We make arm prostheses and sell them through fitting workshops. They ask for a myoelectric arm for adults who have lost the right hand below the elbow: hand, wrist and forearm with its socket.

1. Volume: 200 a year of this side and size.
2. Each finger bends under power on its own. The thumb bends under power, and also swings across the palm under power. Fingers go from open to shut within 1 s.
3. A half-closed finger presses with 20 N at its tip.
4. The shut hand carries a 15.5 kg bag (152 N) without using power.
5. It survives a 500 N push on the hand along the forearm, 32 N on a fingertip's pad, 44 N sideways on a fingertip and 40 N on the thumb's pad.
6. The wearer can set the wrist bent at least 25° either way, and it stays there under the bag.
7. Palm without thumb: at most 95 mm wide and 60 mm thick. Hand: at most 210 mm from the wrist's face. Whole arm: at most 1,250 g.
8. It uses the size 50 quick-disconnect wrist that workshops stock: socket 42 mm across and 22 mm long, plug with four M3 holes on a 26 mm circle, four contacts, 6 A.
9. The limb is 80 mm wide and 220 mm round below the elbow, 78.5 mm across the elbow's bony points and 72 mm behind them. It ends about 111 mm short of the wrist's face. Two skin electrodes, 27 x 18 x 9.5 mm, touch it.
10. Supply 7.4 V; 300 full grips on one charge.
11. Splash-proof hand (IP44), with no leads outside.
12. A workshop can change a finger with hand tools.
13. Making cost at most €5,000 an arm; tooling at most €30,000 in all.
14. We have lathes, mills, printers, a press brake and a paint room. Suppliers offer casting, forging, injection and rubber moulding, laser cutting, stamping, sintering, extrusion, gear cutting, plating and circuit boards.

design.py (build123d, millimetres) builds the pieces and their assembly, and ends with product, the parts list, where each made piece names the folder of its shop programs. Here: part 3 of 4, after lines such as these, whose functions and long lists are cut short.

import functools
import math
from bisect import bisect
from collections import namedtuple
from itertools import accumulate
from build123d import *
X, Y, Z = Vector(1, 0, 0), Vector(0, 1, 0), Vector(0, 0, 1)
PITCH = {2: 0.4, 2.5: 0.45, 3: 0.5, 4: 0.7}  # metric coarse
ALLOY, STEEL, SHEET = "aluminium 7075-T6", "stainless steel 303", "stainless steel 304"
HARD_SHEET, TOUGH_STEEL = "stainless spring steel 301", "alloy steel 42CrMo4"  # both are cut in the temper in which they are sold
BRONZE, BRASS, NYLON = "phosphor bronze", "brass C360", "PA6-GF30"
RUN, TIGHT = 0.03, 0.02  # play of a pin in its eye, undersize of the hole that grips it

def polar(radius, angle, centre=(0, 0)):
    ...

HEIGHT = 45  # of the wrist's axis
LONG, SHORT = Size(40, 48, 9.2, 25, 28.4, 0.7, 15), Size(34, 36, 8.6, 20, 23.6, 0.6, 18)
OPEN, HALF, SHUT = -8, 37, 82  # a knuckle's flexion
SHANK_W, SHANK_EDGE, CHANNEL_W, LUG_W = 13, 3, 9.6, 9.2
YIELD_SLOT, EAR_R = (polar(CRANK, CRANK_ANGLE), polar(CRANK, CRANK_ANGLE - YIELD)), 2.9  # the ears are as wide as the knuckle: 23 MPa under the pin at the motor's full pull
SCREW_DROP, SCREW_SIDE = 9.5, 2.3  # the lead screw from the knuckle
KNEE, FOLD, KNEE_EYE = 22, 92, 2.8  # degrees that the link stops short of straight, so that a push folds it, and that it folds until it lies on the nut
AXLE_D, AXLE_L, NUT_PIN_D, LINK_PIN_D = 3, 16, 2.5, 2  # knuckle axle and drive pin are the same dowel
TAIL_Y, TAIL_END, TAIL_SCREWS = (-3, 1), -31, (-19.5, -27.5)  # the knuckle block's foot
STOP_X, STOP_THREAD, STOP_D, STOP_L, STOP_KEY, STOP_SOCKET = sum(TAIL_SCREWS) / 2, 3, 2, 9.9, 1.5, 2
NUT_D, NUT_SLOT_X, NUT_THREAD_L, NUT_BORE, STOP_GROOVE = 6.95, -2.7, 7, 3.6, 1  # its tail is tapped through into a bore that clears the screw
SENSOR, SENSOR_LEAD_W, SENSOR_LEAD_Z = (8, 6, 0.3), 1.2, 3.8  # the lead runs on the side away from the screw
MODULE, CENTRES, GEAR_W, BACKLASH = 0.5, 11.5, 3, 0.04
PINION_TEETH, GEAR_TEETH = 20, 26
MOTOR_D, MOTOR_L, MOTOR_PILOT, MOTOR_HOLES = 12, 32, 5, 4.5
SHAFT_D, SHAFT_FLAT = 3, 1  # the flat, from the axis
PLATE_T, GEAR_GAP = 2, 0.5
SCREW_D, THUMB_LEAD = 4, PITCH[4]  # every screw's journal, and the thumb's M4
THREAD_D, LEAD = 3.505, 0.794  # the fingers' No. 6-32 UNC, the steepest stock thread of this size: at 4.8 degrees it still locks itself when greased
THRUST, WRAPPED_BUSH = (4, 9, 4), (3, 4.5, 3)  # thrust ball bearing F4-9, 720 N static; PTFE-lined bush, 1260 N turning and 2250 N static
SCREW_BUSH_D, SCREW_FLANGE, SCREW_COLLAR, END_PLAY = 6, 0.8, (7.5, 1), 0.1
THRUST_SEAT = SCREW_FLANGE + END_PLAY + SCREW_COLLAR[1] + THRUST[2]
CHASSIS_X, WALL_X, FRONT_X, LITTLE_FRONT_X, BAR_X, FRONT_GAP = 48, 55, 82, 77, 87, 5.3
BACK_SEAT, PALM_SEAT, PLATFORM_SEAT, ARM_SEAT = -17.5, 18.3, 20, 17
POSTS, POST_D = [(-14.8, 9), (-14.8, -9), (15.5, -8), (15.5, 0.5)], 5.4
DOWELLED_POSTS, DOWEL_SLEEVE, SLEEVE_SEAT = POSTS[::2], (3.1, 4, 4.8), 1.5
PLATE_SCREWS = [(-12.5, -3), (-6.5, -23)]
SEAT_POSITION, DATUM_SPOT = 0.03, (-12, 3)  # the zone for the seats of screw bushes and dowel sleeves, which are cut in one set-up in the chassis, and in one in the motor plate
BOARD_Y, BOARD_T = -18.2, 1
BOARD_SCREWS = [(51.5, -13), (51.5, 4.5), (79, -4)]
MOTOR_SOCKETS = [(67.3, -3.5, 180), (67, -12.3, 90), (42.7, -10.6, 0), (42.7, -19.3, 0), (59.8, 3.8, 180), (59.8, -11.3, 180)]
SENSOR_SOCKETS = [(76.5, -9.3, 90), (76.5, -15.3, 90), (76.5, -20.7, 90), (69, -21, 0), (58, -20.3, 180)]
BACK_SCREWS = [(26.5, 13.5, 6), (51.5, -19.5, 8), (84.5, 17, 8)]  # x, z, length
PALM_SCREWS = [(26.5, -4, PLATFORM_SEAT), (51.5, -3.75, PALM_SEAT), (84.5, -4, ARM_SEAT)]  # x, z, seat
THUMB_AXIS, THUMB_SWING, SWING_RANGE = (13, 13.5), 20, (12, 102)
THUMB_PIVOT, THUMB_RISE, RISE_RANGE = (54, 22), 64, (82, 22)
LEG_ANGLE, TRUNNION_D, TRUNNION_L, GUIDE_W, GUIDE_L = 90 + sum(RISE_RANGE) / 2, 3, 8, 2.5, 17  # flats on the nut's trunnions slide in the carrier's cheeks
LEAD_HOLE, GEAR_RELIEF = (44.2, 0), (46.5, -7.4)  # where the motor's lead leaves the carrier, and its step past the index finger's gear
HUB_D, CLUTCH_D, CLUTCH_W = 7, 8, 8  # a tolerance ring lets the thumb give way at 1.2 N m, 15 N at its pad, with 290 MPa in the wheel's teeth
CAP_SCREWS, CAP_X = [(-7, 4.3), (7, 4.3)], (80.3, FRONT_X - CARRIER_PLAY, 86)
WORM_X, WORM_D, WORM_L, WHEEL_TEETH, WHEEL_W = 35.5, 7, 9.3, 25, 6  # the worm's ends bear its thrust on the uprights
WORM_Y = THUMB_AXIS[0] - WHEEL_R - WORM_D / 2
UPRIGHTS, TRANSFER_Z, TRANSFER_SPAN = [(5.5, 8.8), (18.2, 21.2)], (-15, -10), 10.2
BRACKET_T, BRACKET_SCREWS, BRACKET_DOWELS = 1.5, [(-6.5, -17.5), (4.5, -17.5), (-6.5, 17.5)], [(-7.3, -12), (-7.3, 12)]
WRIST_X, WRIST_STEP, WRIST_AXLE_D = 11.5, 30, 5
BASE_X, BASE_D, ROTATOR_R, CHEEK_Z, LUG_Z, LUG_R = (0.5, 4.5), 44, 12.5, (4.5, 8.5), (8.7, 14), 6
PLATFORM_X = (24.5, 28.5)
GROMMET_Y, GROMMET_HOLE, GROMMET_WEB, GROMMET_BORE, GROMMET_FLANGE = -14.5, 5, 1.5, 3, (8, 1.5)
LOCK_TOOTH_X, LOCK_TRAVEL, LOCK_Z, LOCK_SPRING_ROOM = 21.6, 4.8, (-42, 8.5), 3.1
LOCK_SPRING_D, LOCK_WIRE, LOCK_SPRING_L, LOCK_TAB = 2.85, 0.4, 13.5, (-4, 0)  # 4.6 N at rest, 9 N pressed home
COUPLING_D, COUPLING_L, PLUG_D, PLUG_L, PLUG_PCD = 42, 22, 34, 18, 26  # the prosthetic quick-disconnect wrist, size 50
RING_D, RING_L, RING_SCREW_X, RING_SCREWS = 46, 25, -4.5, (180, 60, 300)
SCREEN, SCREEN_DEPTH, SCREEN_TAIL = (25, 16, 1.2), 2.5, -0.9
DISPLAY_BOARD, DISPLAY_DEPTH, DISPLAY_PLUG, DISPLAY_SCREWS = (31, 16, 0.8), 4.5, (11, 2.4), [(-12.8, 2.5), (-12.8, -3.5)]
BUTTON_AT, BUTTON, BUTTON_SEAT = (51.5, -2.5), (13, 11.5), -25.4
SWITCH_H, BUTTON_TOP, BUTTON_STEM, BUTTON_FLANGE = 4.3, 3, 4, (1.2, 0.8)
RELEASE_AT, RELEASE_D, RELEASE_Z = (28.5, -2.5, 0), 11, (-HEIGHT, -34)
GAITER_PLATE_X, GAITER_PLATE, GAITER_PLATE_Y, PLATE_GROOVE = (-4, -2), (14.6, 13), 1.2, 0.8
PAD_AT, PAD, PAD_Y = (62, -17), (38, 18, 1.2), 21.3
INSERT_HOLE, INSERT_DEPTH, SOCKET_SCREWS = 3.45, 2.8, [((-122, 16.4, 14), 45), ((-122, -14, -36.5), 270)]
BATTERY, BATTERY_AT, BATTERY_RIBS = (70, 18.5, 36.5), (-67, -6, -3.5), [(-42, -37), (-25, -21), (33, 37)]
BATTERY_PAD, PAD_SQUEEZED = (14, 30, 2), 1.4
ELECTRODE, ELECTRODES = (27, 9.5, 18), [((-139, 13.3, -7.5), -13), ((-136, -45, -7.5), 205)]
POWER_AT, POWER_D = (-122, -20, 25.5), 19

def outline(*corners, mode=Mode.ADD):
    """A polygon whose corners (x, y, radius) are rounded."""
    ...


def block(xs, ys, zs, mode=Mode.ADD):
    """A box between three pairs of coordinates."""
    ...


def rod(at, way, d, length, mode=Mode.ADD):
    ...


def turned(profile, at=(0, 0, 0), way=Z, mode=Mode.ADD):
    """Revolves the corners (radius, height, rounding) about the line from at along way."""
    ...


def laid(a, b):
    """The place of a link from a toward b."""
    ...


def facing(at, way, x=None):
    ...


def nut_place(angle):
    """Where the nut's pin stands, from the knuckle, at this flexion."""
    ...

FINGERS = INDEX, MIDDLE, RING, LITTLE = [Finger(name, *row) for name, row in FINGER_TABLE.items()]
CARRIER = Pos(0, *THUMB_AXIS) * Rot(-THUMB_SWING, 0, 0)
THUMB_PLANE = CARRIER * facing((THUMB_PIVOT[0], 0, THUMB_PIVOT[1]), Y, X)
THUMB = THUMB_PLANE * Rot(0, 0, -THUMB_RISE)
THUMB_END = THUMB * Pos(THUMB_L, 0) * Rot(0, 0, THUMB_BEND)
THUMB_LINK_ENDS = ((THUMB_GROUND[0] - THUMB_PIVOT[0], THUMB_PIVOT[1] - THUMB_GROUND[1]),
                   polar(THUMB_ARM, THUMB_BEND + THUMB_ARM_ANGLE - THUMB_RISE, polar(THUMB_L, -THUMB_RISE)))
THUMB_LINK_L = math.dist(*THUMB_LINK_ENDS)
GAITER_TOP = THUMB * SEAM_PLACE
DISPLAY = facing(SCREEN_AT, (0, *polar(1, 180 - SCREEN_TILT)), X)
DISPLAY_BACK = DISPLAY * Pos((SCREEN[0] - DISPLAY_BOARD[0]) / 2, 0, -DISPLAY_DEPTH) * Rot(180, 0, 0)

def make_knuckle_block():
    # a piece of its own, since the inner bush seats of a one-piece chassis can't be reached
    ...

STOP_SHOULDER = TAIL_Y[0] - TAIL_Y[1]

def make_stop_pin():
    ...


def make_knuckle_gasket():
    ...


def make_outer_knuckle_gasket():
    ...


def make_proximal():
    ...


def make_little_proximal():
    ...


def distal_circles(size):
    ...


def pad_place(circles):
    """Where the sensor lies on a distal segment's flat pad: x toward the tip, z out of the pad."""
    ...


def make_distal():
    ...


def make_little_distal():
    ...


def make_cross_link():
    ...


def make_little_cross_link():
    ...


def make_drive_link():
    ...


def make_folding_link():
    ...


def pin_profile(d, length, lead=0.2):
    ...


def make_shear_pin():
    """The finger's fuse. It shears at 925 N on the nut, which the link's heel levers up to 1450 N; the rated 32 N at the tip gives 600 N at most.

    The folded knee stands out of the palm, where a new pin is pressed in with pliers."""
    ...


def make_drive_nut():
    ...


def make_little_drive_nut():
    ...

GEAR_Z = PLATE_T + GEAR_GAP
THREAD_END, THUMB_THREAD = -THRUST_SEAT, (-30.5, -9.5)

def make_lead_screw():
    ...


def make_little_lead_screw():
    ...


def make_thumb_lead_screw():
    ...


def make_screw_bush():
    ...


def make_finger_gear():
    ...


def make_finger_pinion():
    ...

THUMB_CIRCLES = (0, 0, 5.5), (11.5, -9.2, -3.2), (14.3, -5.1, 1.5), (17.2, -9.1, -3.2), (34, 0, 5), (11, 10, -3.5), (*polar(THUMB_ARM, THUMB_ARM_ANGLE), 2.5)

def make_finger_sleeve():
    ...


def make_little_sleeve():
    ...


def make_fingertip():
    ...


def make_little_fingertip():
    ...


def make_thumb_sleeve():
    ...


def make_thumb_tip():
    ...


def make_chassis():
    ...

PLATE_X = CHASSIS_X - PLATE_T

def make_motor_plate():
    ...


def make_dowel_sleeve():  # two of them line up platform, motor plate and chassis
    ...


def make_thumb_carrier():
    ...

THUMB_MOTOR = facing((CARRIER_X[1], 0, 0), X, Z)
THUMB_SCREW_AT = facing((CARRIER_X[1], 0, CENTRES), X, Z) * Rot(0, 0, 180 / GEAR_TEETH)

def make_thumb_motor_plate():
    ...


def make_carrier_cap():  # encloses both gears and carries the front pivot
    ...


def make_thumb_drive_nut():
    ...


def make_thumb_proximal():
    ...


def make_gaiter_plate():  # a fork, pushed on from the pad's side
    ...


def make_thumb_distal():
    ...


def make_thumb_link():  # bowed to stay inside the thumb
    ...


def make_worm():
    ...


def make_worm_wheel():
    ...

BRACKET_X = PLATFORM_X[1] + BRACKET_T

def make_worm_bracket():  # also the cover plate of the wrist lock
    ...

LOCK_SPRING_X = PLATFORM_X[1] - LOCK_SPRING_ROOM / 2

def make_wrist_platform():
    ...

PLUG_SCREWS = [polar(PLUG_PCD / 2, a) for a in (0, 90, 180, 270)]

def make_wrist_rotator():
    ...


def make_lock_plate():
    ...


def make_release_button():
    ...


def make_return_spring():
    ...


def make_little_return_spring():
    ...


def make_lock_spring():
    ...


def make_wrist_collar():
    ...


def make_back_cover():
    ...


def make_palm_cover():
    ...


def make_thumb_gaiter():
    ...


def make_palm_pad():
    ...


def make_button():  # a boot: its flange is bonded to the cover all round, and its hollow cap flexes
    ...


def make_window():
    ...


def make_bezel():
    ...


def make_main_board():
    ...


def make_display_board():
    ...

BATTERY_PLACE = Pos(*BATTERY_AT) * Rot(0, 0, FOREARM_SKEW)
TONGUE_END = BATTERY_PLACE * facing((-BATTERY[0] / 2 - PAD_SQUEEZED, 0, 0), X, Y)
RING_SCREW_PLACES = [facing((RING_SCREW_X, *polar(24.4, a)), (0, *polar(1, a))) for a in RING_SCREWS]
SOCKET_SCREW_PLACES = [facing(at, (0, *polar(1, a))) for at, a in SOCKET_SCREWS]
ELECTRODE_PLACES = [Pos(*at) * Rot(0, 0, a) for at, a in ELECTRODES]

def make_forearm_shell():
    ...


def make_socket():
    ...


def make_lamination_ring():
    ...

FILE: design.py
# ---- Bought parts
def make_gear_motor():
    with BuildPart() as case:  # pilot, gearhead, motor and encoder
        r = MOTOR_D / 2
        turned([(1.55, -4), (1.55, 1), (MOTOR_PILOT / 2, 1), (MOTOR_PILOT / 2, 0), (r, 0), (r, -11.5), (r - 0.3, -11.7), (r, -12), (r, -29), (r - 0.6, -29), (r - 0.6, -MOTOR_L), (0, -MOTOR_L), (0, -4)])
        for y in (-MOTOR_HOLES, MOTOR_HOLES):
            rod((0, y, 0), -Z, 1.6, 3, Mode.SUBTRACT)
    return case.part


def output_shaft(flat, length):
    with BuildPart() as shaft:
        turned([(0, -3.95), (SHAFT_D / 2 - 0.01, -3.95), (SHAFT_D / 2 - 0.01, length - 0.3), (SHAFT_D / 2 - 0.3, length), (0, length)])
        block((SHAFT_FLAT, 3), (-3, 3), (flat, length), Mode.SUBTRACT)
    return shaft.part


def make_gear_motor_shaft():
    return output_shaft(GEAR_Z, GEAR_Z + GEAR_W)


def make_swing_motor():
    """Motor, transfer gearbox and planetary gearhead of the thumb's rotation, folded side by side."""
    face, motor_y = UPRIGHTS[0][0], WORM_Y - TRANSFER_SPAN
    with BuildPart() as case:
        with BuildSketch(Plane.XY.offset(TRANSFER_Z[0])):
            outline((BRACKET_X, motor_y - 4.9), (WORM_X + 5.3, motor_y - 4.9, 2), (WORM_X + 5.3, WORM_Y + 5.3, 2), (BRACKET_X, WORM_Y + 5.3))
        extrude(amount=TRANSFER_Z[1] - TRANSFER_Z[0])
        with BuildSketch(Plane.YZ.offset(BRACKET_X)):
            outline((-9, -20, 2), (7, -20, 2), (7, TRANSFER_Z[0]), (-9, TRANSFER_Z[0]))
            with Locations(*BRACKET_SCREWS[:2]):
                Circle(1.1, mode=Mode.SUBTRACT)
        extrude(amount=1)
        turned([(0, 0), (5, 0), (5, face - TRANSFER_Z[1]), (2.24, face - TRANSFER_Z[1]), (2.24, face + 3 - TRANSFER_Z[1]), (0, face + 3 - TRANSFER_Z[1])], (WORM_X, WORM_Y, TRANSFER_Z[1]))
        turned([(0, 0), (4.85, 0), (4.85, 21), (4.3, 21), (4.3, 24), (0, 24)], (WORM_X, motor_y, TRANSFER_Z[1]))
        rod((WORM_X, WORM_Y, face - 4), Z, 3.1, 8, Mode.SUBTRACT)
    return case.part


def make_swing_motor_shaft():
    return output_shaft(THUMB_AXIS[1] - WORM_L / 2 - UPRIGHTS[0][0], UPRIGHTS[1][1] - UPRIGHTS[0][0])


def inner_ring(bore, outside, width):
    """A thrust bearing's shaft washer; the back of its housing washer is z = 0."""
    with BuildPart() as ring:
        turned([(bore / 2, 0.7 * width), (outside / 2 - 0.1, 0.7 * width), (outside / 2 - 0.1, width), (bore / 2, width)])
    return ring.part


def outer_ring(bore, outside, width):
    """Its housing washer, with the cage of balls."""
    inside, rim, cage = bore / 2 + 0.1, outside / 2, (0.3 * width, 0.7 * width - 0.02)
    with BuildPart() as ring:
        turned([(inside, 0), (rim, 0), (rim, cage[0]), (rim - 0.3, cage[0]), (rim - 0.3, cage[1]), (inside, cage[1])])
    return ring.part


def make_tolerance_ring():
    with BuildPart() as ring:
        Cylinder(CLUTCH_D / 2 + 0.02, CLUTCH_W)
        Hole(HUB_D / 2 - 0.02)
    return ring.part


def make_carrier_bush():
    with BuildPart() as bush:
        turned([(2, -2), (3.8, -2), (4, -1.8), (4, 0), (6, 0), (6, 1.8), (5.8, 2), (2, 2)])
    return bush.part


def make_grommet():
    with BuildPart() as grommet:
        with Locations((0, 0, GROMMET_FLANGE[1] / 2), (0, 0, -GROMMET_WEB - GROMMET_FLANGE[1] / 2)):
            Cylinder(GROMMET_FLANGE[0] / 2, GROMMET_FLANGE[1])
        fillet(grommet.edges(), 0.6)
        rod((0, 0, 0), -Z, GROMMET_HOLE, GROMMET_WEB)
        Hole(GROMMET_BORE / 2)
        fillet(grommet.edges().filter_by(GeomType.CIRCLE).filter_by(lambda e: abs(e.radius - GROMMET_BORE / 2) < 0.01), 0.3)
    return grommet.part


def make_lead_bush():
    with BuildPart() as bush:
        turned([(1.5, 0), (1.98, 0), (1.98, 2.5), (1.5, 2.5)])
        block((0, 3), (-0.15, 0.15), (0, 3), Mode.SUBTRACT)
    return bush.part


def wrapped_bush(bore, outside, width):
    with BuildPart() as bush:
        turned([((bore + RUN) / 2, 0), (outside / 2 - 0.15, 0), (outside / 2, 0.5), (outside / 2, width), ((bore + RUN) / 2, width)])
    return bush.part


def dowel(d, length):
    with BuildPart() as pin:
        turned(pin_profile(d, length, d / 10), (0, 0, length / 2))
    return pin.part


def hardened_dowel(d, length):
    lead = {2: 0.35, 2.5: 0.4, 3: 0.5}[d]
    with BuildPart() as pin:
        turned([(0, 0), (d / 2 - lead * math.tan(math.radians(15)), 0), (d / 2, lead), (d / 2, length, 0.08 * d), (0, length)])
    return pin.part


def screw(d, length, head, key):
    """head: its outline from the shank outward and up; key: the hexagon socket, or 0 for a cross recess."""
    top = head[-1][1]
    with BuildPart() as bolt:
        turned([(0, -length), (0.38 * d, -length), (d / 2, 0.12 * d - length), *head, (0, top)])
        with BuildSketch(Plane.XY.offset(top)):
            if key:
                RegularPolygon(key / 2, 6, major_radius=False)
            else:
                Rectangle(d, d / 4)
                Rectangle(d / 4, d)
        extrude(amount=-0.4 * d, mode=Mode.SUBTRACT)
    return bolt.part


def cap_screw(d, length, head_d, key):
    return screw(d, length, [(d / 2, 0), (head_d / 2, 0), (head_d / 2, d, d / 10)], key)


def sunk_screw(d, length, head_d, key):
    return screw(d, length, [(d / 2, (d - head_d) / 2), (head_d / 2, 0)], key)


def pan_screw(length, d=2):
    return screw(d, length, [(d / 2, 0), (d, 0), (d, 0.35 * d), (0.6 * d, 0.8 * d)], 0)


def button_screw(length):
    return screw(2.5, length, [(1.25, 0), (2.35, 0), (2.35, 0.25), (1.9, 0.9), (1, 1.4)], 1.5)


def make_insert():
    with BuildPart() as insert:
        turned([(1.25, -4), (1.75, -4), (1.75, 0), (1.25, 0)])
    return insert.part


O_RING_X, BALL_X = -10, -14
COUPLING_PLUGS = [(5, 3), (5, -3.5), (-5, -3.5)]  # keyed sockets for the supply and the two electrodes


def make_coupling_socket():
    r, bore = COUPLING_D / 2, PLUG_D / 2 + 0.05
    with BuildPart() as socket:
        turned([(0, -COUPLING_L - 2), (12, -COUPLING_L - 2), (12, -COUPLING_L), (r - 0.5, -COUPLING_L), (r, 0.5 - COUPLING_L), (r, O_RING_X - 1), (r - 1.2, O_RING_X - 1), (r - 1.2, O_RING_X + 1), (r, O_RING_X + 1), (r, 0),
                (bore, 0), (bore, BALL_X + 1.6), (bore + 1.05, BALL_X + 1.6), (bore + 1.05, BALL_X - 1.6), (bore, BALL_X - 1.6), (bore, -PLUG_L - 0.05), (3, -PLUG_L - 0.05), (3, -7), (0, -7)], way=X)
        for a in RING_SCREWS:
            rod((RING_SCREW_X, *polar(r + 1, a)), (0, *polar(-1, a)), 2.5, 4.5, Mode.SUBTRACT)
        with BuildSketch(Plane.YZ.offset(-COUPLING_L - 2)), Locations(*COUPLING_PLUGS):
            Trapezoid(8, 4, 75)
        extrude(amount=4, mode=Mode.SUBTRACT)
    return socket.part


def make_coupling_plug():
    r = PLUG_D / 2
    with BuildPart() as plug:
        turned([(0, -6.9), (3.05, -6.9), (3.05, -PLUG_L), (r - 1, -PLUG_L), (r, 1 - PLUG_L), (r, BASE_X[0]), (3.98, BASE_X[0]), (3.98, BASE_X[1] + 0.5, 0.4), (3, BASE_X[1] + 0.5, 0.4), (3, -3), (0, -3)], way=X)
        with Locations(*[(BALL_X, *polar(r - 0.7, 20 * k + 10)) for k in range(18)]):
            Sphere(1.7)
        for p in PLUG_SCREWS:
            rod((BASE_X[0], *p), -X, 3, 7.5, Mode.SUBTRACT)
    return plug.part


def make_o_ring():
    with BuildPart() as ring:
        Torus(39.5 / 2 + 0.75, 0.75)
    return ring.part


def pack(size, edge):
    with BuildPart() as case:
        Box(*size)
        fillet(case.edges().filter_by(Axis.X), edge)
    return case.part


def film(size):
    with BuildPart() as sheet:
        Box(*size, align=(Align.CENTER, Align.CENTER, Align.MIN))
    return sheet.part


def make_electrode():
    with BuildPart() as electrode:
        Box(*ELECTRODE)
        fillet(electrode.edges().filter_by(Axis.Y), 1.5)
        with Locations(*[(x, -ELECTRODE[1] / 2, 0) for x in (-9, 0, 9)]):
            Box(5, 1, 12)
    return electrode.part


def make_power_switch():
    with BuildPart() as switch:
        turned([(0, -9), (6, -9), (6, 0), (POWER_D / 2, 0), (POWER_D / 2, 4.5, 2), (5.5, 5), (5, 6.5, 0.8), (0, 6.5)])
    return switch.part


def make_switch_nut():
    with BuildPart() as nut:
        with BuildSketch():
            RegularPolygon(7.5, 6, major_radius=False)
            Circle(6, mode=Mode.SUBTRACT)
        extrude(amount=2)
    return nut.part


def make_tact_switch():
    with BuildPart() as switch:
        block((-3, 3), (-3, 3), (0, 3.5))
        for y in (-2.25, 2.25):
            block((-4.5, 4.5), (y - 0.35, y + 0.35), (0, 0.3))
        rod((0, 0, 2.45), Z, 3.7, 2, Mode.SUBTRACT)
    return switch.part


def make_tact_plunger():
    with BuildPart() as plunger:
        rod((0, 0, 2.7), Z, 3.5, SWITCH_H - 2.7)
    return plunger.part


# ---- Places
TURN = Rot(0, 0, -90)
ARM = Pos(0, 0, HEIGHT) * TURN
ALONG_X = facing((0, 0, 0), X, Y)
BOARD = facing((0, BOARD_Y, 0), -Y, X)
TACT = BOARD * Pos(*BUTTON_AT, BOARD_T)
WORM_TURN = Rot(0, 0, 90 - THUMB_SWING * WHEEL_TEETH + 180)
WORM = Pos(WORM_X, WORM_Y, THUMB_AXIS[1]) * WORM_TURN
THUMB_NUT_AT = THUMB_PLANE * Pos((THUMB_PIVOT[1] - CENTRES) / math.tan(math.radians(LEG_ANGLE - THUMB_RISE)), THUMB_PIVOT[1] - CENTRES)
THUMB_LINK = THUMB_PLANE * laid(*THUMB_LINK_ENDS)
THUMB_CURL = THUMB_LINK * Pos(THUMB_LINK_L, 0)
MOTORS = [f.motor for f in FINGERS] + [CARRIER * THUMB_MOTOR]
SCREWS = [f.screw for f in FINGERS] + [CARRIER * THUMB_SCREW_AT]
THRUSTS = [p * Pos(0, 0, -THRUST_SEAT) for p in SCREWS[:4]] + [SCREWS[4] * Pos(0, 0, -SCREW_FLANGE) * Rot(180, 0, 0)]

SENSORS = [f.distal * pad_place(distal_circles(f.size)) for f in FINGERS] + [THUMB_END * pad_place(THUMB_CIRCLES)]
# the ways of the leads round the chassis
MOTOR_WAYS = [
    [(81, -10, 18), (80.6, -17, 15.5), (80.6, -19.7, 15.2), (79, -19.8, 10), (68, -20, 9.3), (67.3, -20, 5)],
    [(80.9, 4, -1.2), (83.4, -1, -1.1), (83.4, -13, -1.1), (82.3, -18, -2), (82.2, -20, -8), (79, -20.8, -12.3), (75, -20.6, -12.3)],
    [(81.2, 6, -19), (81, 3.2, -22.8), (80, -11, -23.2), (72, -15, -23.5), (56, -17.5, -25.2), (48, -19, -24.5), (47.7, -21.2, -21), (44, -21, -18)],
    [(81.2, 10, -26), (80.5, 6.5, -25.4), (79, -10, -25.4), (69, -15, -25.8), (47, -17.5, -25), (43, -18.6, -24.7)],
]
SENSOR_WAYS = [
    [(80.4, -13.5, 31), (80.4, -15, 22), (80.4, -19.6, 19), (80.6, -19.7, 12), (82, -20, 9), (82, -20.5, -7)],
    [(81.2, -16.8, 10.5), (81, -17.3, 0), (82.1, -18, -1.5), (82.2, -20.2, -3), (82, -20.8, -13)],
    [(81.3, -17.6, -19.5), (82.1, -18.4, -20.3), (82, -19.5, -20.7)],
    [(68, -12.6, -33), (69, -17, -26.5)],
]
# Both thumb leads are tied to the carrier's rear face. A loop of 30 above the worm takes up the 10 by which that tie swings nearer or further.
THUMB_TIE, THUMB_WAY = (39.3, -5, 9), [(35, 15, 24), (31.5, 12, 23.5), (32, 6, 26), (35, 1, 26.5), (39, -7, 26), (41, -15, 22), (49, -17, 20), (56, -18, 19.3), (57, -20, 18.8), (58, -20, 10)]
POLES, THERMISTOR = [("red", 0), ("black", 2)], ("yellow", 4)
WRIST_CORES = {"red": (-0.6, -0.6), "black": (-0.6, 0.6), "white": (0.6, -0.6), "grey": (0.6, 0.6)}


def point(place, *at):
    return tuple((ARM * place * Pos(*(at or (0, 0, 0)))).position)


def direction(way):
    return tuple((TURN * Pos(way)).position)


def hinge(name, on, moves, place, **more):
    return {"name": name, "type": "hinge", "on": on, "moves": moves, "at": point(place), "axis": tuple(Plane(ARM * place).z_dir), **more}


def slide(name, on, moves, place, travel, **more):
    return {"name": name, "type": "slide", "on": on, "moves": moves, "at": point(place), "axis": tuple(Plane(ARM * place).x_dir), "range": travel, **more}


def loop(a, b, place, **more):
    return {"between": [a, b], "at": point(place), "axis": tuple(Plane(ARM * place).z_dir), **more}


def copies(name, *numbers):
    return [f"{name}-{n}" for n in numbers]


def put(names, way=None, travel=30, **more):
    return {"put": [names] if isinstance(names, str) else names, **({"from": direction(way), "travel": travel} if way is not None else {}), **more}


def cable(d, *route, finish="black rubber"):
    """route: (body, place, point in that place) in turn."""
    return {"d": d, "finish": finish, "through": [[on, point(place, *at)] for on, place, at in route]}


def flat_lead(*route):
    return cable(0.25, *route, finish="orange plastic")


def in_hand(*points, on="hand"):
    return [(on, Location(), p) for p in points]


def by_battery(*points):
    return [("forearm", BATTERY_PLACE, p) for p in points]


def from_switch(side, shift):
    """A lead's way from its plug under the power switch, past the socket's tongue."""
    x, y, z = POWER_AT
    return in_hand((x + 6, y + side * 2, z - 8), on="forearm") + by_battery((-46, side * 9, 19.8 + shift / 4), (-44.5, side * (13 + shift), 15), (-39, side * (11.5 + shift), 8))


def spare(y, start, end):
    """A lead's fold beside the battery, and its way on to the coupling."""
    return by_battery(*[(x, y, z) for x, z in ((start, 8), (end, 8), (end + 4, 4), (end, 0), (start, 0), (start - 4, -4), (start, -8), (end + 6, -8))], (35, math.copysign(12, y), -3 + abs(y) / 2))


def plug(socket):
    """A flat lead's stiffened tail, on its way into its socket."""
    x, y, turn = socket
    return [("hand", BOARD * Pos(x, y) * Rot(0, 0, turn), (0, -reach, BOARD_T + 0.5)) for reach in (4, 1)]


def made(name, material, finish, folder=None, **more):
    return {name: {"folder": folder or name.lower().replace(" ", "_"), "material": material, "finish": finish, **more}}


def bought(name, what, **more):
    return {name: {"bought": what, **more}}


def thread(male, d, start, end, pitch=None):
    return {"male": male, "d": d, "pitch": pitch or PITCH[d], "from": tuple(start), "to": tuple(end)}


def close_seats(face, inward):
    """The seats that line up motor plate and chassis, from the face on which these meet and the two dowel sleeves."""
    seats = [(face + inward, *p) for p in DOWELLED_POSTS + [f.screw_at for f in FINGERS]]
    return {"general": "ISO 2768-mK", "datums": [(face, *DATUM_SPOT), *seats[:2]], "features": [{"at": at, "position": SEAT_POSITION} for at in seats]}


def finger_entries(n, f):
    """Bodies, joints, joins and steps of finger number n."""
    own = lambda kind: f"{kind}-{n}" if f.size is LONG else f"Little {kind.lower()}-1"
    segment = f"Proximal-{n}" if n < 3 else "Ring proximal-1" if n == 3 else own("Proximal")
    sleeve = f"Finger sleeve-{n}" if f.size is LONG else "Little sleeve-1"
    gasket = f"Knuckle gasket-{n}" if n < 3 else f"Outer knuckle gasket-{n - 2}"
    end, cross, spring, nut, tip, lead_screw = map(own, ("Distal", "Cross link", "Return spring", "Drive nut", "Fingertip", "Lead screw"))
    knuckle, axle, joint_pin, link, clevis, shear, nut_pin, drive_pin, sensor, stop_pin = (f"{kind}-{n}" for kind in (
        "Knuckle block", "Knuckle axle", "Joint pin", "Drive link", "Folding link", "Shear pin", "Nut pin", "Drive pin", "Tip sensor", "Stop pin"))
    motor, shaft, motor_gear, screw_gear, thrust_in, thrust_out = (f"{kind}-{n}" for kind in (
        "Gear motor", "Gear motor shaft", "Finger pinion", "Finger gear", "Thrust inner ring", "Thrust outer ring"))
    bushes, (ground_pin, curl_pin) = (copies(kind, 2 * n - 1, 2 * n) for kind in ("Knuckle bush", "Link pin"))
    b = lambda part: f"{f.name} {part}"
    stroke = [nut_place(a)[0] - nut_place(f.angle)[0] for a in (SHUT, OPEN)]
    pad, lane = Plane(f.proximal).y_dir, -f.side * SENSOR_LEAD_Z
    return {
        "bodies": {
            b("proximal"): [segment, axle, joint_pin, sleeve], b("distal"): [end, curl_pin, sensor, tip], b("cross link"): [cross, spring],
            b("nut"): [nut, nut_pin], b("link"): [link], b("clevis"): [clevis, shear, drive_pin], b("screw"): [lead_screw, thrust_in, screw_gear], b("motor"): [shaft, motor_gear],
        },
        "joins": [
            *[[a, c, "press"] for a, c in ((axle, segment), (joint_pin, segment), (drive_pin, clevis), (shear, clevis), (nut_pin, nut), *[(bush, knuckle) for bush in bushes])],
            [f"Screw bush-{n}", "Motor plate-1", "press"],
            # retaining compound holds the thinnest pins, the shaft washer and the gears; the gears drive by their flats
            *[[a, c, "glue"] for a, c in ((ground_pin, knuckle), (curl_pin, end))],
            *[[a, c, "glue"] for a, c in ((thrust_in, lead_screw), (screw_gear, lead_screw), (motor_gear, shaft))],
            [sensor, end, "glue"], [gasket, "Chassis-1", "glue"],
            [sleeve, segment, "snap"], [tip, end, "snap"],  # silicone covers are stretched on
        ],
        "joints": [
            hinge(f.name, "hand", b("proximal"), f.knuckle, range=[OPEN - f.angle, SHUT - f.angle]),
            hinge(b("middle joint"), b("proximal"), b("distal"), f.distal),
            hinge(b("cross link"), "hand", b("cross link"), f.cross),
            slide(b("nut"), "hand", b("nut"), f.nut, stroke),
            {**slide(b("drive pin"), b("proximal"), b("clevis"), f.proximal * laid(*YIELD_SLOT), {"slide": [0, math.dist(*YIELD_SLOT)], "turn": [-70, 70]}), "type": "turn-slide", "about": tuple(Z)},
            hinge(b("knee"), b("clevis"), b("link"), f.clevis, range=[0, FOLD]),
            hinge(b("screw"), "hand", b("screw"), f.screw),
            hinge(b("motor"), "hand", b("motor"), f.motor),
        ],
        "stops": [{"joint": b("nut"), "at": stroke[1], "between": [nut, stop_pin]}],
        "loops": [loop(b("cross link"), b("distal"), f.curl), loop(b("link"), b("nut"), f.nut)],
        # the pin stays at the end of its slot, and the folding link on its heel, until the finger is pushed shut from outside; the spring brings both back
        "followers": [{"joint": b("drive pin.slide"), "between": [drive_pin, segment], "pushed": True}, {"joint": b("knee"), "between": [link, clevis], "pushed": True}],
        "couples": [
            {"follows": b("screw"), "drive": b("nut"), "ratio": 360 / LEAD, "between": [lead_screw, nut]},
            {"follows": b("motor"), "drive": b("screw"), "ratio": -GEAR_TEETH / PINION_TEETH, "between": [motor_gear, screw_gear]},
        ],
        "springs": [{"copy": spring, "from": [b("cross link"), point(f.shoulder)], "to": [b("proximal"), point(f.shoulder, 0, 0, f.spring_length)]}],
        "cables": [
            flat_lead(*in_hand((CHASSIS_X + MOTOR_L, *f.motor_at), *MOTOR_WAYS[n - 1]), *plug(MOTOR_SOCKETS[n - 1])),
            flat_lead((b("distal"), SENSORS[n - 1], (-SENSOR[0] / 2, 0, 0.2)), (b("distal"), f.distal, (9, 5.6, lane * 0.6)), (b("distal"), f.distal, (2.5, 8, lane)),
                      # a fold in the channel holds the 13 that both joints draw from the lead
                      *[(b("proximal"), f.proximal, (x, y, lane)) for x, y in ((f.size.proximal - 9, 5.2), (15, 5.2), (14, 4.2), (15, 3.2), (24, 3.2), (25, 2.2), (24, 1.2), (9, 1.2), (7.7, 0))],
                      *[("hand", f.knuckle, (x, TAIL_Y[0] - y, lane)) for x, y in ((7.4, 0.3), (6.1, 2.6), (4, 3.1), (-8, 0.5), (-11, 0.17), (-16.5, 0.17))], *in_hand(*SENSOR_WAYS[n - 1]), *plug(SENSOR_SOCKETS[n - 1])),
        ],
        # 0.08 N m gives 325 N on the greased nut and 26 N at the tip, 19 N when it runs dry; 1400 rpm shuts the finger in 0.9 s
        "drives": [{"joint": f.name, "by": [motor, shaft], "rated": 0.9, "peak": 2.5, "speed": 100}],
        "order": [
            {"group": b("drive"), "steps": [put(nut), put(link, X), put(nut_pin, Z), put(clevis, X), put(shear, Z)]},
            {"group": b("screw"), "steps": [put(lead_screw), put([thrust_in, thrust_out], X)]},
            {"group": b("spring"), "steps": [put(cross), put(spring, Plane(f.shoulder).z_dir, 40)]},  # a fork holds it short until the segment is on
            {"group": f.name, "steps": [
                put(knuckle), put(bushes[0], Z), put(bushes[1], -Z), put(f"@{b('spring')}", X), put(ground_pin, Z), put(end, -pad), put(curl_pin, Z),
                put(segment, -pad), put([axle, joint_pin], Z), put(f"@{b('drive')}", Y), put(drive_pin, Z * f.side),
                put(sensor, Plane(SENSORS[n - 1]).z_dir, 10), put(sleeve, along=segment), put(tip, Plane(SENSORS[n - 1]).x_dir, 50)]},
        ],
    }


if __name__ == "__main__":
    knuckle_block, long_proximal, long_distal, long_cross, long_nut = make_knuckle_block(), make_proximal(), make_distal(), make_cross_link(), make_drive_nut()
    finger_sleeve, fingertip, finger_gear, finger_pinion, gear_motor = make_finger_sleeve(), make_fingertip(), make_finger_gear(), make_finger_pinion(), make_gear_motor()
    knuckle_bushes = [f.knuckle * facing(Z * s * (CHANNEL_W / 2 - 0.05 - WRAPPED_BUSH[2]), Z * s) for f in FINGERS for s in (1, -1)]
    short_cover_screws = [facing((x, y + 2, z), Y) for x, z, y in PALM_SCREWS] + [facing((x, BACK_SEAT - 2, z), -Y) for x, z, _ in BACK_SCREWS[:1]]
    assembly = Compound(children=[
        ARM * make_socket(),  # Socket-1
        ARM * make_forearm_shell(),  # Forearm shell-1
        ARM * make_lamination_ring(),  # Lamination ring-1
        ARM * BATTERY_PLACE * pack(BATTERY, 3),  # Battery-1
        ARM * TONGUE_END * film(BATTERY_PAD),  # Battery pad-1
        *[ARM * p * make_electrode() for p in ELECTRODE_PLACES],  # Electrode
        ARM * Pos(*POWER_AT) * make_power_switch(),  # Power switch-1
        ARM * Pos(*POWER_AT) * Pos(0, 0, -6) * make_switch_nut(),  # Switch nut-1
        *[ARM * p * Pos(0, 0, -INSERT_DEPTH) * make_insert() for p in SOCKET_SCREW_PLACES],  # Insert
        *[ARM * p * button_screw(6) for p in RING_SCREW_PLACES + SOCKET_SCREW_PLACES],  # Forearm screw
        ARM * make_coupling_socket(),  # Coupling socket-1
        ARM * make_coupling_plug(),  # Coupling plug-1
        ARM * Pos(O_RING_X, 0, 0) * ALONG_X * make_o_ring(),  # O ring-1
        ARM * make_wrist_rotator(),  # Wrist rotator-1
        *[ARM * facing((BASE_X[1], *p), X) * sunk_screw(3, 10, 6.7, 2) for p in PLUG_SCREWS],  # Coupling screw
        ARM * ALONG_X * make_wrist_collar(),  # Wrist collar-1
        ARM * make_wrist_platform(),  # Wrist platform-1
        ARM * Pos(PLATFORM_X[0] + GROMMET_WEB, GROMMET_Y, 0) * ALONG_X * make_grommet(),  # Grommet-1
        *[ARM * Pos(WRIST_X, 0, z) * dowel(WRIST_AXLE_D, 10) for z in (LUG_Z[1] - 10, -LUG_Z[1])],  # Wrist axle
        ARM * make_lock_plate(),  # Lock plate-1
        ARM * Pos(LOCK_SPRING_X, 0, LOCK_Z[1]) * make_lock_spring(),  # Lock spring-1
        ARM * make_release_button(),  # Release button-1
        *[ARM * facing((PLATFORM_X[0], *p), -X) * cap_screw(3, 30, 5.5, 2.5) for p in POSTS],  # Wrist screw
        *[ARM * facing((CHASSIS_X - PLATE_T / 2, *p), X) * make_dowel_sleeve() for p in DOWELLED_POSTS],  # Dowel sleeve
        ARM * make_chassis(),  # Chassis-1
        ARM * make_motor_plate(),  # Motor plate-1
        *[ARM * facing((PLATE_X, *p), -X) * sunk_screw(2, 6, 4.5, 1.3) for p in PLATE_SCREWS],  # Plate screw
        *[ARM * p * gear_motor for p in MOTORS],  # Gear motor
        *[ARM * p * make_gear_motor_shaft() for p in MOTORS],  # Gear motor shaft
        *[ARM * p * Pos(0, y, PLATE_T) * sunk_screw(1.6, 4, 3, 0) for p in MOTORS for y in (-MOTOR_HOLES, MOTOR_HOLES)],  # Motor screw
        *[ARM * p * make_screw_bush() for p in SCREWS],  # Screw bush
        *[ARM * p * inner_ring(*THRUST) for p in THRUSTS],  # Thrust inner ring
        *[ARM * p * outer_ring(*THRUST) for p in THRUSTS],  # Thrust outer ring
        *[ARM * f.screw * make_lead_screw() for f in FINGERS[:3]],  # Lead screw
        ARM * LITTLE.screw * make_little_lead_screw(),  # Little lead screw-1
        *[ARM * p * Pos(0, 0, GEAR_Z) * finger_gear for p in SCREWS],  # Finger gear
        *[ARM * p * Pos(0, 0, GEAR_Z) * finger_pinion for p in MOTORS],  # Finger pinion
        *[ARM * f.nut * long_nut for f in FINGERS[:3]],  # Drive nut
        ARM * LITTLE.nut * make_little_drive_nut(),  # Little drive nut-1
        *[ARM * f.nut * Pos(0, 0, -3) * hardened_dowel(NUT_PIN_D, 6) for f in FINGERS],  # Nut pin
        *[ARM * f.link * make_drive_link() for f in FINGERS],  # Drive link
        *[ARM * f.clevis * make_shear_pin() for f in FINGERS],  # Shear pin
        *[ARM * f.clevis * make_folding_link() for f in FINGERS],  # Folding link
        *[ARM * f.drive_pin * hardened_dowel(AXLE_D, AXLE_L) for f in FINGERS],  # Drive pin
        *[ARM * f.knuckle * knuckle_block for f in FINGERS],  # Knuckle block
        *[ARM * f.knuckle * facing((x, TAIL_Y[0], 0), -Y) * sunk_screw(2.5, 8, 5.6, 1.5) for f in FINGERS for x in TAIL_SCREWS],  # Knuckle screw
        *[ARM * f.stop * make_stop_pin() for f in FINGERS],  # Stop pin
        *[ARM * f.gasket * make_knuckle_gasket() for f in FINGERS[:2]],  # Knuckle gasket
        *[ARM * f.gasket * make_outer_knuckle_gasket() for f in FINGERS[2:]],  # Outer knuckle gasket
        *[ARM * p * wrapped_bush(*WRAPPED_BUSH) for p in knuckle_bushes],  # Knuckle bush
        *[ARM * f.knuckle * Pos(0, 0, -AXLE_L / 2) * hardened_dowel(AXLE_D, AXLE_L) for f in FINGERS],  # Knuckle axle
        *[ARM * f.proximal * long_proximal for f in FINGERS[:2]],  # Proximal
        ARM * RING.proximal * long_proximal,  # Ring proximal-1
        ARM * LITTLE.proximal * make_little_proximal(),  # Little proximal-1
        *[ARM * f.distal * Pos(0, 0, -6) * dowel(AXLE_D, 12) for f in FINGERS],  # Joint pin
        *[ARM * f.distal * long_distal for f in FINGERS[:3]],  # Distal
        ARM * LITTLE.distal * make_little_distal(),  # Little distal-1
        *[ARM * f.cross * long_cross for f in FINGERS[:3]],  # Cross link
        ARM * LITTLE.cross * make_little_cross_link(),  # Little cross link-1
        *[ARM * p * Pos(0, 0, -4) * hardened_dowel(LINK_PIN_D, 8) for f in FINGERS for p in (f.cross, f.curl)],  # Link pin
        *[ARM * f.shoulder * make_return_spring() for f in FINGERS[:3]],  # Return spring
        ARM * LITTLE.shoulder * make_little_return_spring(),  # Little return spring-1
        *[ARM * p * film(SENSOR) for p in SENSORS],  # Tip sensor
        *[ARM * f.proximal * finger_sleeve for f in FINGERS[:3]],  # Finger sleeve
        ARM * LITTLE.proximal * make_little_sleeve(),  # Little sleeve-1
        *[ARM * f.distal * fingertip for f in FINGERS[:3]],  # Fingertip
        ARM * LITTLE.distal * make_little_fingertip(),  # Little fingertip-1
        ARM * make_worm_bracket(),  # Worm bracket-1
        *[ARM * facing((BRACKET_X + lift, *p), X) * cap_screw(2, 5, 3.8, 1.5) for p, lift in zip(BRACKET_SCREWS, (1, 1, 0))],  # Bracket screw
        *[ARM * facing((BRACKET_X - 0.1, *p), -X) * dowel(LINK_PIN_D, 5) for p in BRACKET_DOWELS],  # Bracket dowel
        ARM * make_swing_motor(),  # Swing motor-1
        ARM * Pos(WORM_X, WORM_Y, UPRIGHTS[0][0]) * WORM_TURN * make_swing_motor_shaft(),  # Swing motor shaft-1
        ARM * WORM * make_worm(),  # Worm-1
        ARM * Pos(WORM_X, WORM_Y, UPRIGHTS[1][0]) * wrapped_bush(*WRAPPED_BUSH),  # Worm bush-1
        ARM * Pos(PLATFORM_X[1], *THUMB_AXIS) * ALONG_X * make_carrier_bush(),  # Carrier bush-1
        ARM * CARRIER * Pos(WORM_X, 0, 0) * ALONG_X * make_worm_wheel(),  # Worm wheel-1
        ARM * CARRIER * Pos(WORM_X, 0, 0) * ALONG_X * make_tolerance_ring(),  # Tolerance ring-1
        ARM * CARRIER * make_thumb_carrier(),  # Thumb carrier-1
        ARM * CARRIER * facing((LEAD_HOLE[0], -MOTOR_D / 2 - 0.1, LEAD_HOLE[1]), -Y) * make_lead_bush(),  # Lead bush-1
        ARM * CARRIER * make_thumb_motor_plate(),  # Thumb motor plate-1
        ARM * CARRIER * make_carrier_cap(),  # Carrier cap-1
        *[ARM * CARRIER * facing((CAP_X[1], *p), X) * cap_screw(2, 12, 3.8, 1.5) for p in CAP_SCREWS],  # Cap screw
        ARM * SCREWS[4] * make_thumb_lead_screw(),  # Thumb lead screw-1
        ARM * THUMB_NUT_AT * make_thumb_drive_nut(),  # Thumb drive nut-1
        ARM * THUMB * make_thumb_proximal(),  # Thumb proximal-1
        ARM * THUMB * Pos(0, 0, -AXLE_L / 2) * hardened_dowel(AXLE_D, AXLE_L),  # Thumb axle-1
        ARM * THUMB_END * make_thumb_distal(),  # Thumb distal-1
        ARM * THUMB_END * Pos(0, 0, -5) * dowel(AXLE_D, 10),  # Thumb joint pin-1
        ARM * THUMB_LINK * make_thumb_link(),  # Thumb link-1
        ARM * THUMB_LINK * Pos(0, 0, -8) * hardened_dowel(LINK_PIN_D, 16),  # Thumb ground pin-1
        ARM * THUMB_CURL * Pos(0, 0, -3) * hardened_dowel(LINK_PIN_D, 6),  # Thumb link pin-1
        ARM * THUMB * make_thumb_sleeve(),  # Thumb sleeve-1
        ARM * THUMB_END * make_thumb_tip(),  # Thumb tip-1
        ARM * GAITER_TOP * Pos(GAITER_PLATE_X[0], 0, 0) * ALONG_X * make_gaiter_plate(),  # Gaiter plate-1
        ARM * make_thumb_gaiter(),  # Thumb gaiter-1
        ARM * BOARD * make_main_board(),  # Main board-1
        *[ARM * BOARD * Pos(*p, BOARD_T) * pan_screw(5) for p in BOARD_SCREWS],  # Board screw
        ARM * TACT * make_tact_switch(),  # Tactile switch-1
        ARM * TACT * make_tact_plunger(),  # Tactile plunger-1
        ARM * make_back_cover(),  # Back cover-1
        ARM * facing((BUTTON_AT[0], BUTTON_SEAT, BUTTON_AT[1]), -Y, X) * make_button(),  # Button-1
        ARM * DISPLAY * Pos(0, 0, -0.5) * make_bezel(),  # Bezel-1
        ARM * DISPLAY * Pos(0, 0, -1.5) * make_window(),  # Window-1
        ARM * DISPLAY * Pos(0, 0, -SCREEN_DEPTH - SCREEN[2]) * film(SCREEN),  # Screen-1
        ARM * DISPLAY_BACK * make_display_board(),  # Display board-1
        *[ARM * DISPLAY_BACK * Pos(*p, DISPLAY_BOARD[2]) * pan_screw(4, 1.6) for p in DISPLAY_SCREWS],  # Display screw
        ARM * make_palm_cover(),  # Palm cover-1
        ARM * facing((PAD_AT[0], PAD_Y, PAD_AT[1]), Y, X) * make_palm_pad(),  # Palm pad-1
        *[ARM * p * pan_screw(6) for p in short_cover_screws],  # Cover screw
        *[ARM * facing((x, BACK_SEAT - 4, z), -Y) * pan_screw(8) for x, z, _ in BACK_SCREWS[1:]],  # Long cover screw
    ])

    RUBBER, SATIN, GLOSS, BARE, DARK = "#17181c rubber", "#1b1c22 plastic", "#08080a gloss paint", "aluminium", "black anodised"
    GEAR_MOTOR = "coreless gear motor 12 mm, 7.4 V, 16:1 planetary gearbox, 1400 rpm, 0.08 N m at 2 A, magnetic encoder, flat lead with 12-way 0.5 mm tail"
    SWING_MOTOR = "coreless gear motor 10 x 24, 7.4 V, 4:1 transfer gearbox and 16:1 planetary gearbox, 375 rpm, 0.09 N m at 0.65 A, magnetic encoder, flat lead with 12-way 0.5 mm tail"
    COUPLING = "prosthetic quick-disconnect wrist, size 50, ratchet detents 1.5 N m, four-contact coaxial slip ring 6 A"
    THRUST_BEARING, LINED_BUSH = "thrust ball bearing F4-9, 4 x 9 x 4, grooved, stainless", "wrapped composite bush 3 x 4.5 x 3"
    TACT_SWITCH = "tactile switch 6 x 6 x 4.3, surface mount, 1.6 N"
    fingers = [finger_entries(n, f) for n, f in enumerate(FINGERS, 1)]
    of_fingers = lambda key: [entry for f in fingers for entry in f[key]]
    thumb_up, thumb_side = Plane(CARRIER).z_dir, Plane(CARRIER).y_dir
    thumb_stroke = [(THUMB_PIVOT[1] - CENTRES) * (1 / math.tan(math.radians(LEG_ANGLE - a)) - 1 / math.tan(math.radians(LEG_ANGLE - THUMB_RISE))) for a in RISE_RANGE[::-1]]
    moving = {
        "wrist": ["Coupling plug-1", "Wrist rotator-1", "Wrist collar-1", *copies("Coupling screw", 1, 2, 3, 4)],
        "lock": ["Lock plate-1", "Release button-1"],
        "button": ["Button-1", "Tactile plunger-1"],
        **{name: parts for f in fingers for name, parts in f["bodies"].items()},
        "worm": ["Worm-1", "Swing motor shaft-1"],
        "carrier": ["Thumb carrier-1", "Worm wheel-1", "Thumb motor plate-1", "Carrier cap-1", "Cap screw-1", "Cap screw-2", "Gear motor-5", "Motor screw-9", "Motor screw-10",
                    "Thrust outer ring-5", "Screw bush-5", "Tolerance ring-1", "Thumb axle-1", "Thumb ground pin-1", "Lead bush-1"],
        "thumb motor": ["Gear motor shaft-5", "Finger pinion-5"],
        "thumb screw": ["Thumb lead screw-1", "Finger gear-5", "Thrust inner ring-5"],
        "thumb nut": ["Thumb drive nut-1"],
        "thumb proximal": ["Thumb proximal-1", "Thumb joint pin-1", "Gaiter plate-1", "Thumb sleeve-1"],
        "thumb distal": ["Thumb distal-1", "Thumb link pin-1", "Tip sensor-5", "Thumb tip-1"],
        "thumb link": ["Thumb link-1"],
    }
    grip = lambda *angles: {f.name: a - f.angle for f, a in zip(FINGERS, angles)}

    product = {
        "name": "Myoelectric prosthetic arm with a six-motor hand",
        "yearly": 200,  # an estimate, for this side and size
        "pieces": {
            **made("Socket", "PETG", "#08080a plastic"),
            **made("Forearm shell", "resin", GLOSS),
            **made("Lamination ring", "aluminium 6061-T6", BARE),
            **made("Wrist rotator", ALLOY, BARE),
            **made("Wrist platform", ALLOY, BARE),
            **made("Wrist collar", "silicone", RUBBER),
            **made("Lock plate", HARD_SHEET, "stainless steel"),
            **made("Lock spring", SHEET, "stainless steel"),
            **made("Release button", "resin", SATIN),
            **made("Chassis", ALLOY, BARE),
            **made("Motor plate", ALLOY, BARE),
            **made("Dowel sleeve", STEEL, "stainless steel"),
            **made("Screw bush", BRONZE, "bronze"),
            **made("Lead screw", STEEL, "stainless steel", threads=[thread(True, THREAD_D, Z * -LONG.screw, Z * THREAD_END, LEAD)]),
            **made("Little lead screw", STEEL, "stainless steel", threads=[thread(True, THREAD_D, Z * -SHORT.screw, Z * THREAD_END, LEAD)]),
            **made("Finger gear", BRASS, "brass"),
            **made("Finger pinion", STEEL, "stainless steel"),
            **made("Drive nut", BRONZE, "bronze", threads=[thread(False, THREAD_D, X * -LONG.nut, X * (NUT_THREAD_L - LONG.nut), LEAD)]),
            **made("Little drive nut", BRONZE, "bronze", threads=[thread(False, THREAD_D, X * -SHORT.nut, X * (NUT_THREAD_L - SHORT.nut), LEAD)]),
            **made("Drive link", BRONZE, "bronze"),
            **made("Shear pin", BRASS, "brass"),
            **made("Folding link", BRONZE, "bronze"),
            **made("Knuckle block", ALLOY, DARK, threads=[thread(False, STOP_THREAD, *((STOP_X, y, z) for y in TAIL_Y)) for z in (-SCREW_SIDE, SCREW_SIDE)]),
            **made("Proximal", ALLOY, "polished aluminium"),
            **made("Ring proximal", ALLOY, DARK, "proximal"),
            **made("Little proximal", ALLOY, DARK),
            **made("Distal", NYLON, "black plastic"),
            **made("Little distal", NYLON, "black plastic"),
            **made("Cross link", SHEET, "stainless steel"),
            **made("Little cross link", SHEET, "stainless steel"),
            **made("Stop pin", STEEL, "stainless steel", threads=[thread(True, STOP_THREAD, Z * STOP_SHOULDER, Z * 0)]),
            **made("Return spring", SHEET, "stainless steel"),
            **made("Little return spring", SHEET, "stainless steel"),
            **made("Knuckle gasket", "silicone", RUBBER),
            **made("Outer knuckle gasket", "silicone", RUBBER),
            **made("Finger sleeve", "silicone", RUBBER),
            **made("Little sleeve", "silicone", RUBBER),
            **made("Fingertip", "silicone", RUBBER),
            **made("Little fingertip", "silicone", RUBBER),
            **made("Worm bracket", ALLOY, BARE),
            **made("Worm", STEEL, "stainless steel"),
            **made("Worm wheel", BRONZE, "bronze"),
            **made("Thumb carrier", ALLOY, BARE),
            **made("Thumb motor plate", ALLOY, BARE),
            **made("Carrier cap", BRONZE, "bronze"),
            **made("Thumb lead screw", TOUGH_STEEL, "blackened steel", threads=[thread(True, SCREW_D, *(Z * z for z in THUMB_THREAD))]),
            **made("Thumb drive nut", BRONZE, "bronze", threads=[thread(False, SCREW_D, X * -3.75, X * 3.75)]),
            **made("Thumb proximal", ALLOY, DARK),
            **made("Thumb distal", NYLON, "black plastic"),
            **made("Thumb link", SHEET, "stainless steel"),
            **made("Thumb sleeve", "silicone", RUBBER),
            **made("Thumb tip", "silicone", RUBBER),
            **made("Gaiter plate", ALLOY, BARE),
            **made("Thumb gaiter", "silicone", RUBBER),
            **made("Main board", "FR4", "green plastic"),
            **made("Display board", "FR4", "green plastic"),
            **made("Back cover", "resin", SATIN),
            **made("Palm cover", "resin", SATIN),
            **made("Palm pad", "rubber NBR", RUBBER),
            **made("Button", "rubber NBR", RUBBER),
            **made("Bezel", SHEET, "polished stainless steel"),
            **made("Window", "PC", "#3c3e46 tinted plastic"),
            **bought("Battery", "lithium battery 7.4 V 2200 mAh, 70 x 36.5 x 18.5, with 6 A protection and thermistor", finish="blue plastic", grams=100),
            **bought("Electrode", "myoelectric skin electrode 27 x 18 x 9.5, 7.4 V, with amplifier", finish="grey plastic", grams=4.5),
            **bought("Power switch", "prosthetic power switch 7.4 V 6 A with magnetic charge contacts, 2-cell charger and thermistor input, M12", finish="black plastic", grams=8, threads=[thread(True, 12, Z * 0, Z * -9, 1)]),
            **bought("Switch nut", "panel nut M12 x 1", finish="steel", grams=1.3, threads=[thread(False, 12, Z * 0, Z * 2, 1)]),
            **bought("Coupling socket", COUPLING, finish="steel", grams=48,
                     threads=[thread(False, 2.5, *((RING_SCREW_X, *polar(COUPLING_D / 2 - depth, a)) for depth in (0, 3.5))) for a in RING_SCREWS]),
            **bought("Coupling plug", COUPLING, finish="steel", grams=45, threads=[thread(False, 3, (BASE_X[0], *p), (BASE_X[0] - 7.5, *p)) for p in PLUG_SCREWS]),
            **bought("Gear motor", GEAR_MOTOR, finish="steel", grams=18, threads=[thread(False, 1.6, (0, y, 0), (0, y, -3), 0.35) for y in (-MOTOR_HOLES, MOTOR_HOLES)]),
            **bought("Gear motor shaft", GEAR_MOTOR, finish="steel", grams=0.5),
            **bought("Swing motor", SWING_MOTOR, finish="steel", grams=19),
            **bought("Swing motor shaft", SWING_MOTOR, finish="steel", grams=1),
            **bought("Thrust inner ring", THRUST_BEARING, finish="ground steel", grams=0.45),
            **bought("Thrust outer ring", THRUST_BEARING, finish="ground steel", grams=0.75),
            **bought("Knuckle bush", LINED_BUSH, material="mild steel strip with sintered bronze and PTFE lining", finish="tin-plated steel", grams=0.2),
            **bought("Tolerance ring", "tolerance ring 7 x 8 x 8, slips at 1.2 N m", material="stainless spring steel", finish="stainless steel", grams=0.3),
            **bought("Carrier bush", "flanged sintered bush 4 x 8 x 4, flange 12 x 2", material="sintered bronze", finish="bronze", grams=1.8),
            **bought("Worm bush", LINED_BUSH, finish="tin-plated steel", grams=0.2),
            **bought("Grommet", "rubber grommet for a 5 mm hole, 5 x 3, 1.5 mm panel", material="rubber", finish="black rubber", grams=0.19),
            **bought("Lead bush", "silicone cable sleeving 3 x 4, slit, cut to 2.5", material="silicone", finish="black rubber", grams=0.015),
            **bought("Battery pad", "self-adhesive EPDM foam tape 14 x 2, cut to 30", material="foam", finish="black rubber", grams=0.12),
            **bought("Tip sensor", "force-sensing film 8 x 6, 50 N, flat lead with 4-way 0.5 mm tail", finish="orange plastic", grams=0.02),
            **bought("Screen", "electronic paper display 25 x 16, 3.3 V, SPI", finish="#3c3e46 plastic", grams=1),
            **bought("Tactile switch", TACT_SWITCH, material="pa6", finish="black plastic", grams=0.25),
            **bought("Tactile plunger", TACT_SWITCH, material="pom", finish="grey plastic", grams=0.025),
            **bought("O ring", "ORING 39.5x1.5"),
            **bought("Insert", "INSERT M2.5x4"),
            **bought("Forearm screw", "ISO7380 M2.5x6", finish="blackened steel"),
            **bought("Coupling screw", "ISO10642 M3x10"),
            **bought("Wrist screw", "ISO4762 M3x30"),
            **bought("Plate screw", "ISO10642 M2x6"),
            **bought("Knuckle screw", "ISO10642 M2.5x8"),
            **bought("Motor screw", "countersunk screw ISO 7046 M1.6x4", material="stainless steel", finish="steel", threads=[thread(True, 1.6, Z * -0.7, Z * -4, 0.35)]),
            **bought("Display screw", "thread-forming pan head screw for plastics 1.6 x 4", material="steel", finish="steel", threads=[thread(True, 1.6, Z * 0, Z * -4, -0.64)]),
            **bought("Bracket screw", "ISO4762 M2x5"),
            **bought("Cap screw", "ISO4762 M2x12"),
            **bought("Board screw", "ISO7045 M2x5"),
            **bought("Cover screw", "ISO7045 M2x6", finish="blackened steel"),
            **bought("Long cover screw", "ISO7045 M2x8", finish="blackened steel"),
            **{name: {"bought": f"ISO2338 {size}", "material": "stainless steel", "finish": "stainless steel"} for name, size in {
                "Wrist axle": "5x10", "Joint pin": "3x12", "Bracket dowel": "2x5", "Thumb joint pin": "3x10"}.items()},
            **{name: {"bought": f"hardened dowel pin {d} m6 x {length}, stainless C1, ISO 8734", "material": "hardened stainless steel 420, 52 HRC", "finish": "ground steel"} for name, (d, length) in {
                "Knuckle axle": (3, 16), "Drive pin": (3, 16), "Nut pin": (2.5, 6), "Link pin": (2, 8), "Thumb axle": (3, 16), "Thumb ground pin": (2, 16), "Thumb link pin": (2, 6)}.items()},
        },

        "bodies": {
            "forearm": ["Socket-1", "Forearm shell-1", "Lamination ring-1", "Battery-1", "Battery pad-1", "Electrode-1", "Electrode-2", "Power switch-1", "Switch nut-1", "Coupling socket-1", "O ring-1"],
            "hand": ["Chassis-1", "Motor plate-1", "Wrist platform-1", "Grommet-1", "Lock spring-1", "Worm bracket-1", "Swing motor-1", "Worm bush-1", "Carrier bush-1", "Main board-1", "Tactile switch-1",
                     "Back cover-1", "Bezel-1", "Window-1", "Screen-1", "Display board-1", "Palm cover-1", "Palm pad-1", "Thumb gaiter-1", *copies("Link pin", 1, 3, 5, 7),
                     *[c for kind, count in {"Wrist axle": 2, "Wrist screw": 4, "Plate screw": 2, "Gear motor": 4, "Motor screw": 8, "Thrust outer ring": 4, "Knuckle block": 4, "Knuckle screw": 8,
                                             "Knuckle bush": 8, "Stop pin": 4, "Knuckle gasket": 2, "Outer knuckle gasket": 2, "Screw bush": 4, "Dowel sleeve": 2, "Bracket dowel": 2,
                                             "Bracket screw": 3, "Board screw": 3, "Display screw": 2, "Cover screw": 4, "Long cover screw": 2}.items() for c in copies(kind, *range(1, count + 1))]],
            **moving,
        },
        "joins": [
            *of_fingers("joins"),
            *[[a, b, "press"] for a, b in (
                ("Wrist axle-1", "Wrist platform-1"), ("Wrist axle-2", "Wrist platform-1"), ("Carrier bush-1", "Wrist platform-1"), ("Worm bush-1", "Worm bracket-1"),
                ("Thumb axle-1", "Thumb carrier-1"), ("Thumb joint pin-1", "Thumb proximal-1"), ("Screw bush-5", "Thumb motor plate-1"),
                ("Tolerance ring-1", "Thumb carrier-1"), ("Tolerance ring-1", "Worm wheel-1"))],
            *[[a, b, "glue"] for a, b in (
                ("Thrust inner ring-5", "Thumb lead screw-1"), ("Thumb ground pin-1", "Thumb carrier-1"), ("Lead bush-1", "Thumb carrier-1"),
                ("Finger gear-5", "Thumb lead screw-1"), ("Finger pinion-5", "Gear motor shaft-5"), ("Worm-1", "Swing motor shaft-1"),
                *[(pin, "Wrist platform-1") for pin in copies("Bracket dowel", 1, 2)],
                ("Thumb link pin-1", "Thumb distal-1"), ("Tip sensor-5", "Thumb distal-1"), ("Release button-1", "Lock plate-1"), ("Window-1", "Back cover-1"), ("Bezel-1", "Window-1"), ("Screen-1", "Back cover-1"),
                ("Gaiter plate-1", "Thumb proximal-1"), ("Thumb gaiter-1", "Gaiter plate-1"), ("Palm pad-1", "Palm cover-1"), ("Battery pad-1", "Socket-1"))],
            ["Insert-1", "Socket-1", "press"], ["Insert-2", "Socket-1", "press"],
            ["Lamination ring-1", "Forearm shell-1", "glue"],
            ["Electrode-1", "Socket-1", "glue"], ["Electrode-2", "Socket-1", "glue"],
            ["Button-1", "Back cover-1", "glue"],  # round its flange, as a seal
            ["Tactile switch-1", "Main board-1", "solder"],
            ["Thumb sleeve-1", "Thumb proximal-1", "snap"], ["Thumb tip-1", "Thumb distal-1", "snap"], ["Wrist collar-1", "Wrist rotator-1", "snap"],  # stretched on
            ["Thumb gaiter-1", "Palm cover-1", "snap"],  # by its beads; neutral-curing silicone sealant closes the rest of its foot
            ["Grommet-1", "Wrist platform-1", "snap"],
        ],
        "joints": [
            hinge("wrist rotation", "forearm", "wrist", ALONG_X, range=[-115, 115], holds_by=["Coupling socket-1", "Coupling plug-1"]),  # a full turn frees the hand
            hinge("wrist flexion", "wrist", "hand", Pos(WRIST_X, 0), range=[-WRIST_STEP, WRIST_STEP], after={"wrist lock": LOCK_TRAVEL}, holds_by=["Lock plate-1", "Wrist rotator-1"]),
            slide("wrist lock", "hand", "lock", facing(RELEASE_AT, X, Z), [0, LOCK_TRAVEL]),
            slide("button", "hand", "button", facing(TACT.position, X, Y), [0, 0.25], flexes="Button-1"),
            *of_fingers("joints"),
            hinge("thumb rotation", "hand", "carrier", facing((WORM_X, *THUMB_AXIS), -X), range=[a - THUMB_SWING for a in SWING_RANGE]),
            hinge("worm", "hand", "worm", WORM),
            hinge("thumb", "carrier", "thumb proximal", THUMB, range=[THUMB_RISE - a for a in RISE_RANGE]),
            hinge("thumb tip joint", "thumb proximal", "thumb distal", THUMB_END),
            hinge("thumb link", "carrier", "thumb link", THUMB_LINK),
            slide("thumb nut", "carrier", "thumb nut", THUMB_NUT_AT, thumb_stroke),
            hinge("thumb screw", "carrier", "thumb screw", SCREWS[4]),
            hinge("thumb motor", "carrier", "thumb motor", MOTORS[4]),
        ],
        "stops": [
            *of_fingers("stops"),
            *[{"joint": "wrist flexion", "at": a, "between": ["Wrist platform-1", "Wrist rotator-1"]} for a in (-WRIST_STEP, WRIST_STEP)],
            *[{"joint": "wrist lock", "at": a, "between": ["Lock plate-1", "Worm bracket-1"]} for a in (0, LOCK_TRAVEL)],
        ],
        "loops": [
            *of_fingers("loops"),
            loop("thumb link", "thumb distal", THUMB_CURL),
            loop("thumb proximal", "thumb nut", THUMB_NUT_AT, type="slot", along=direction(Plane(THUMB * Rot(0, 0, LEG_ANGLE)).x_dir)),
        ],
        "couples": [
            *of_fingers("couples"),
            {"follows": "worm", "drive": "thumb rotation", "ratio": -WHEEL_TEETH, "between": ["Worm-1", "Worm wheel-1"]},
            {"follows": "thumb screw", "drive": "thumb nut", "ratio": -360 / THUMB_LEAD, "between": ["Thumb lead screw-1", "Thumb drive nut-1"]},
            {"follows": "thumb motor", "drive": "thumb screw", "ratio": -GEAR_TEETH / PINION_TEETH, "between": ["Finger pinion-5", "Finger gear-5"]},
        ],
        "followers": of_fingers("followers"),
        "springs": [
            *of_fingers("springs"),
            {"copy": "Lock spring-1", "from": ["lock", point(Pos(LOCK_SPRING_X, 0, LOCK_Z[1]))], "to": ["hand", point(Pos(LOCK_SPRING_X, 0, LOCK_Z[1] + LOCK_SPRING_L))]},
        ],
        # gaiter and collar are thin skins, fast at both ends, that fold as thumb and wrist move
        "slings": [["Thumb gaiter-1", "hand", "thumb proximal"], ["Wrist collar-1", "wrist", "hand"]],
        "bends": [["Thumb gaiter-1", "Thumb carrier-1"], ["Thumb gaiter-1", "Thumb motor plate-1"], ["Thumb gaiter-1", "Carrier cap-1"], ["Thumb sleeve-1", "Thumb distal-1"]],
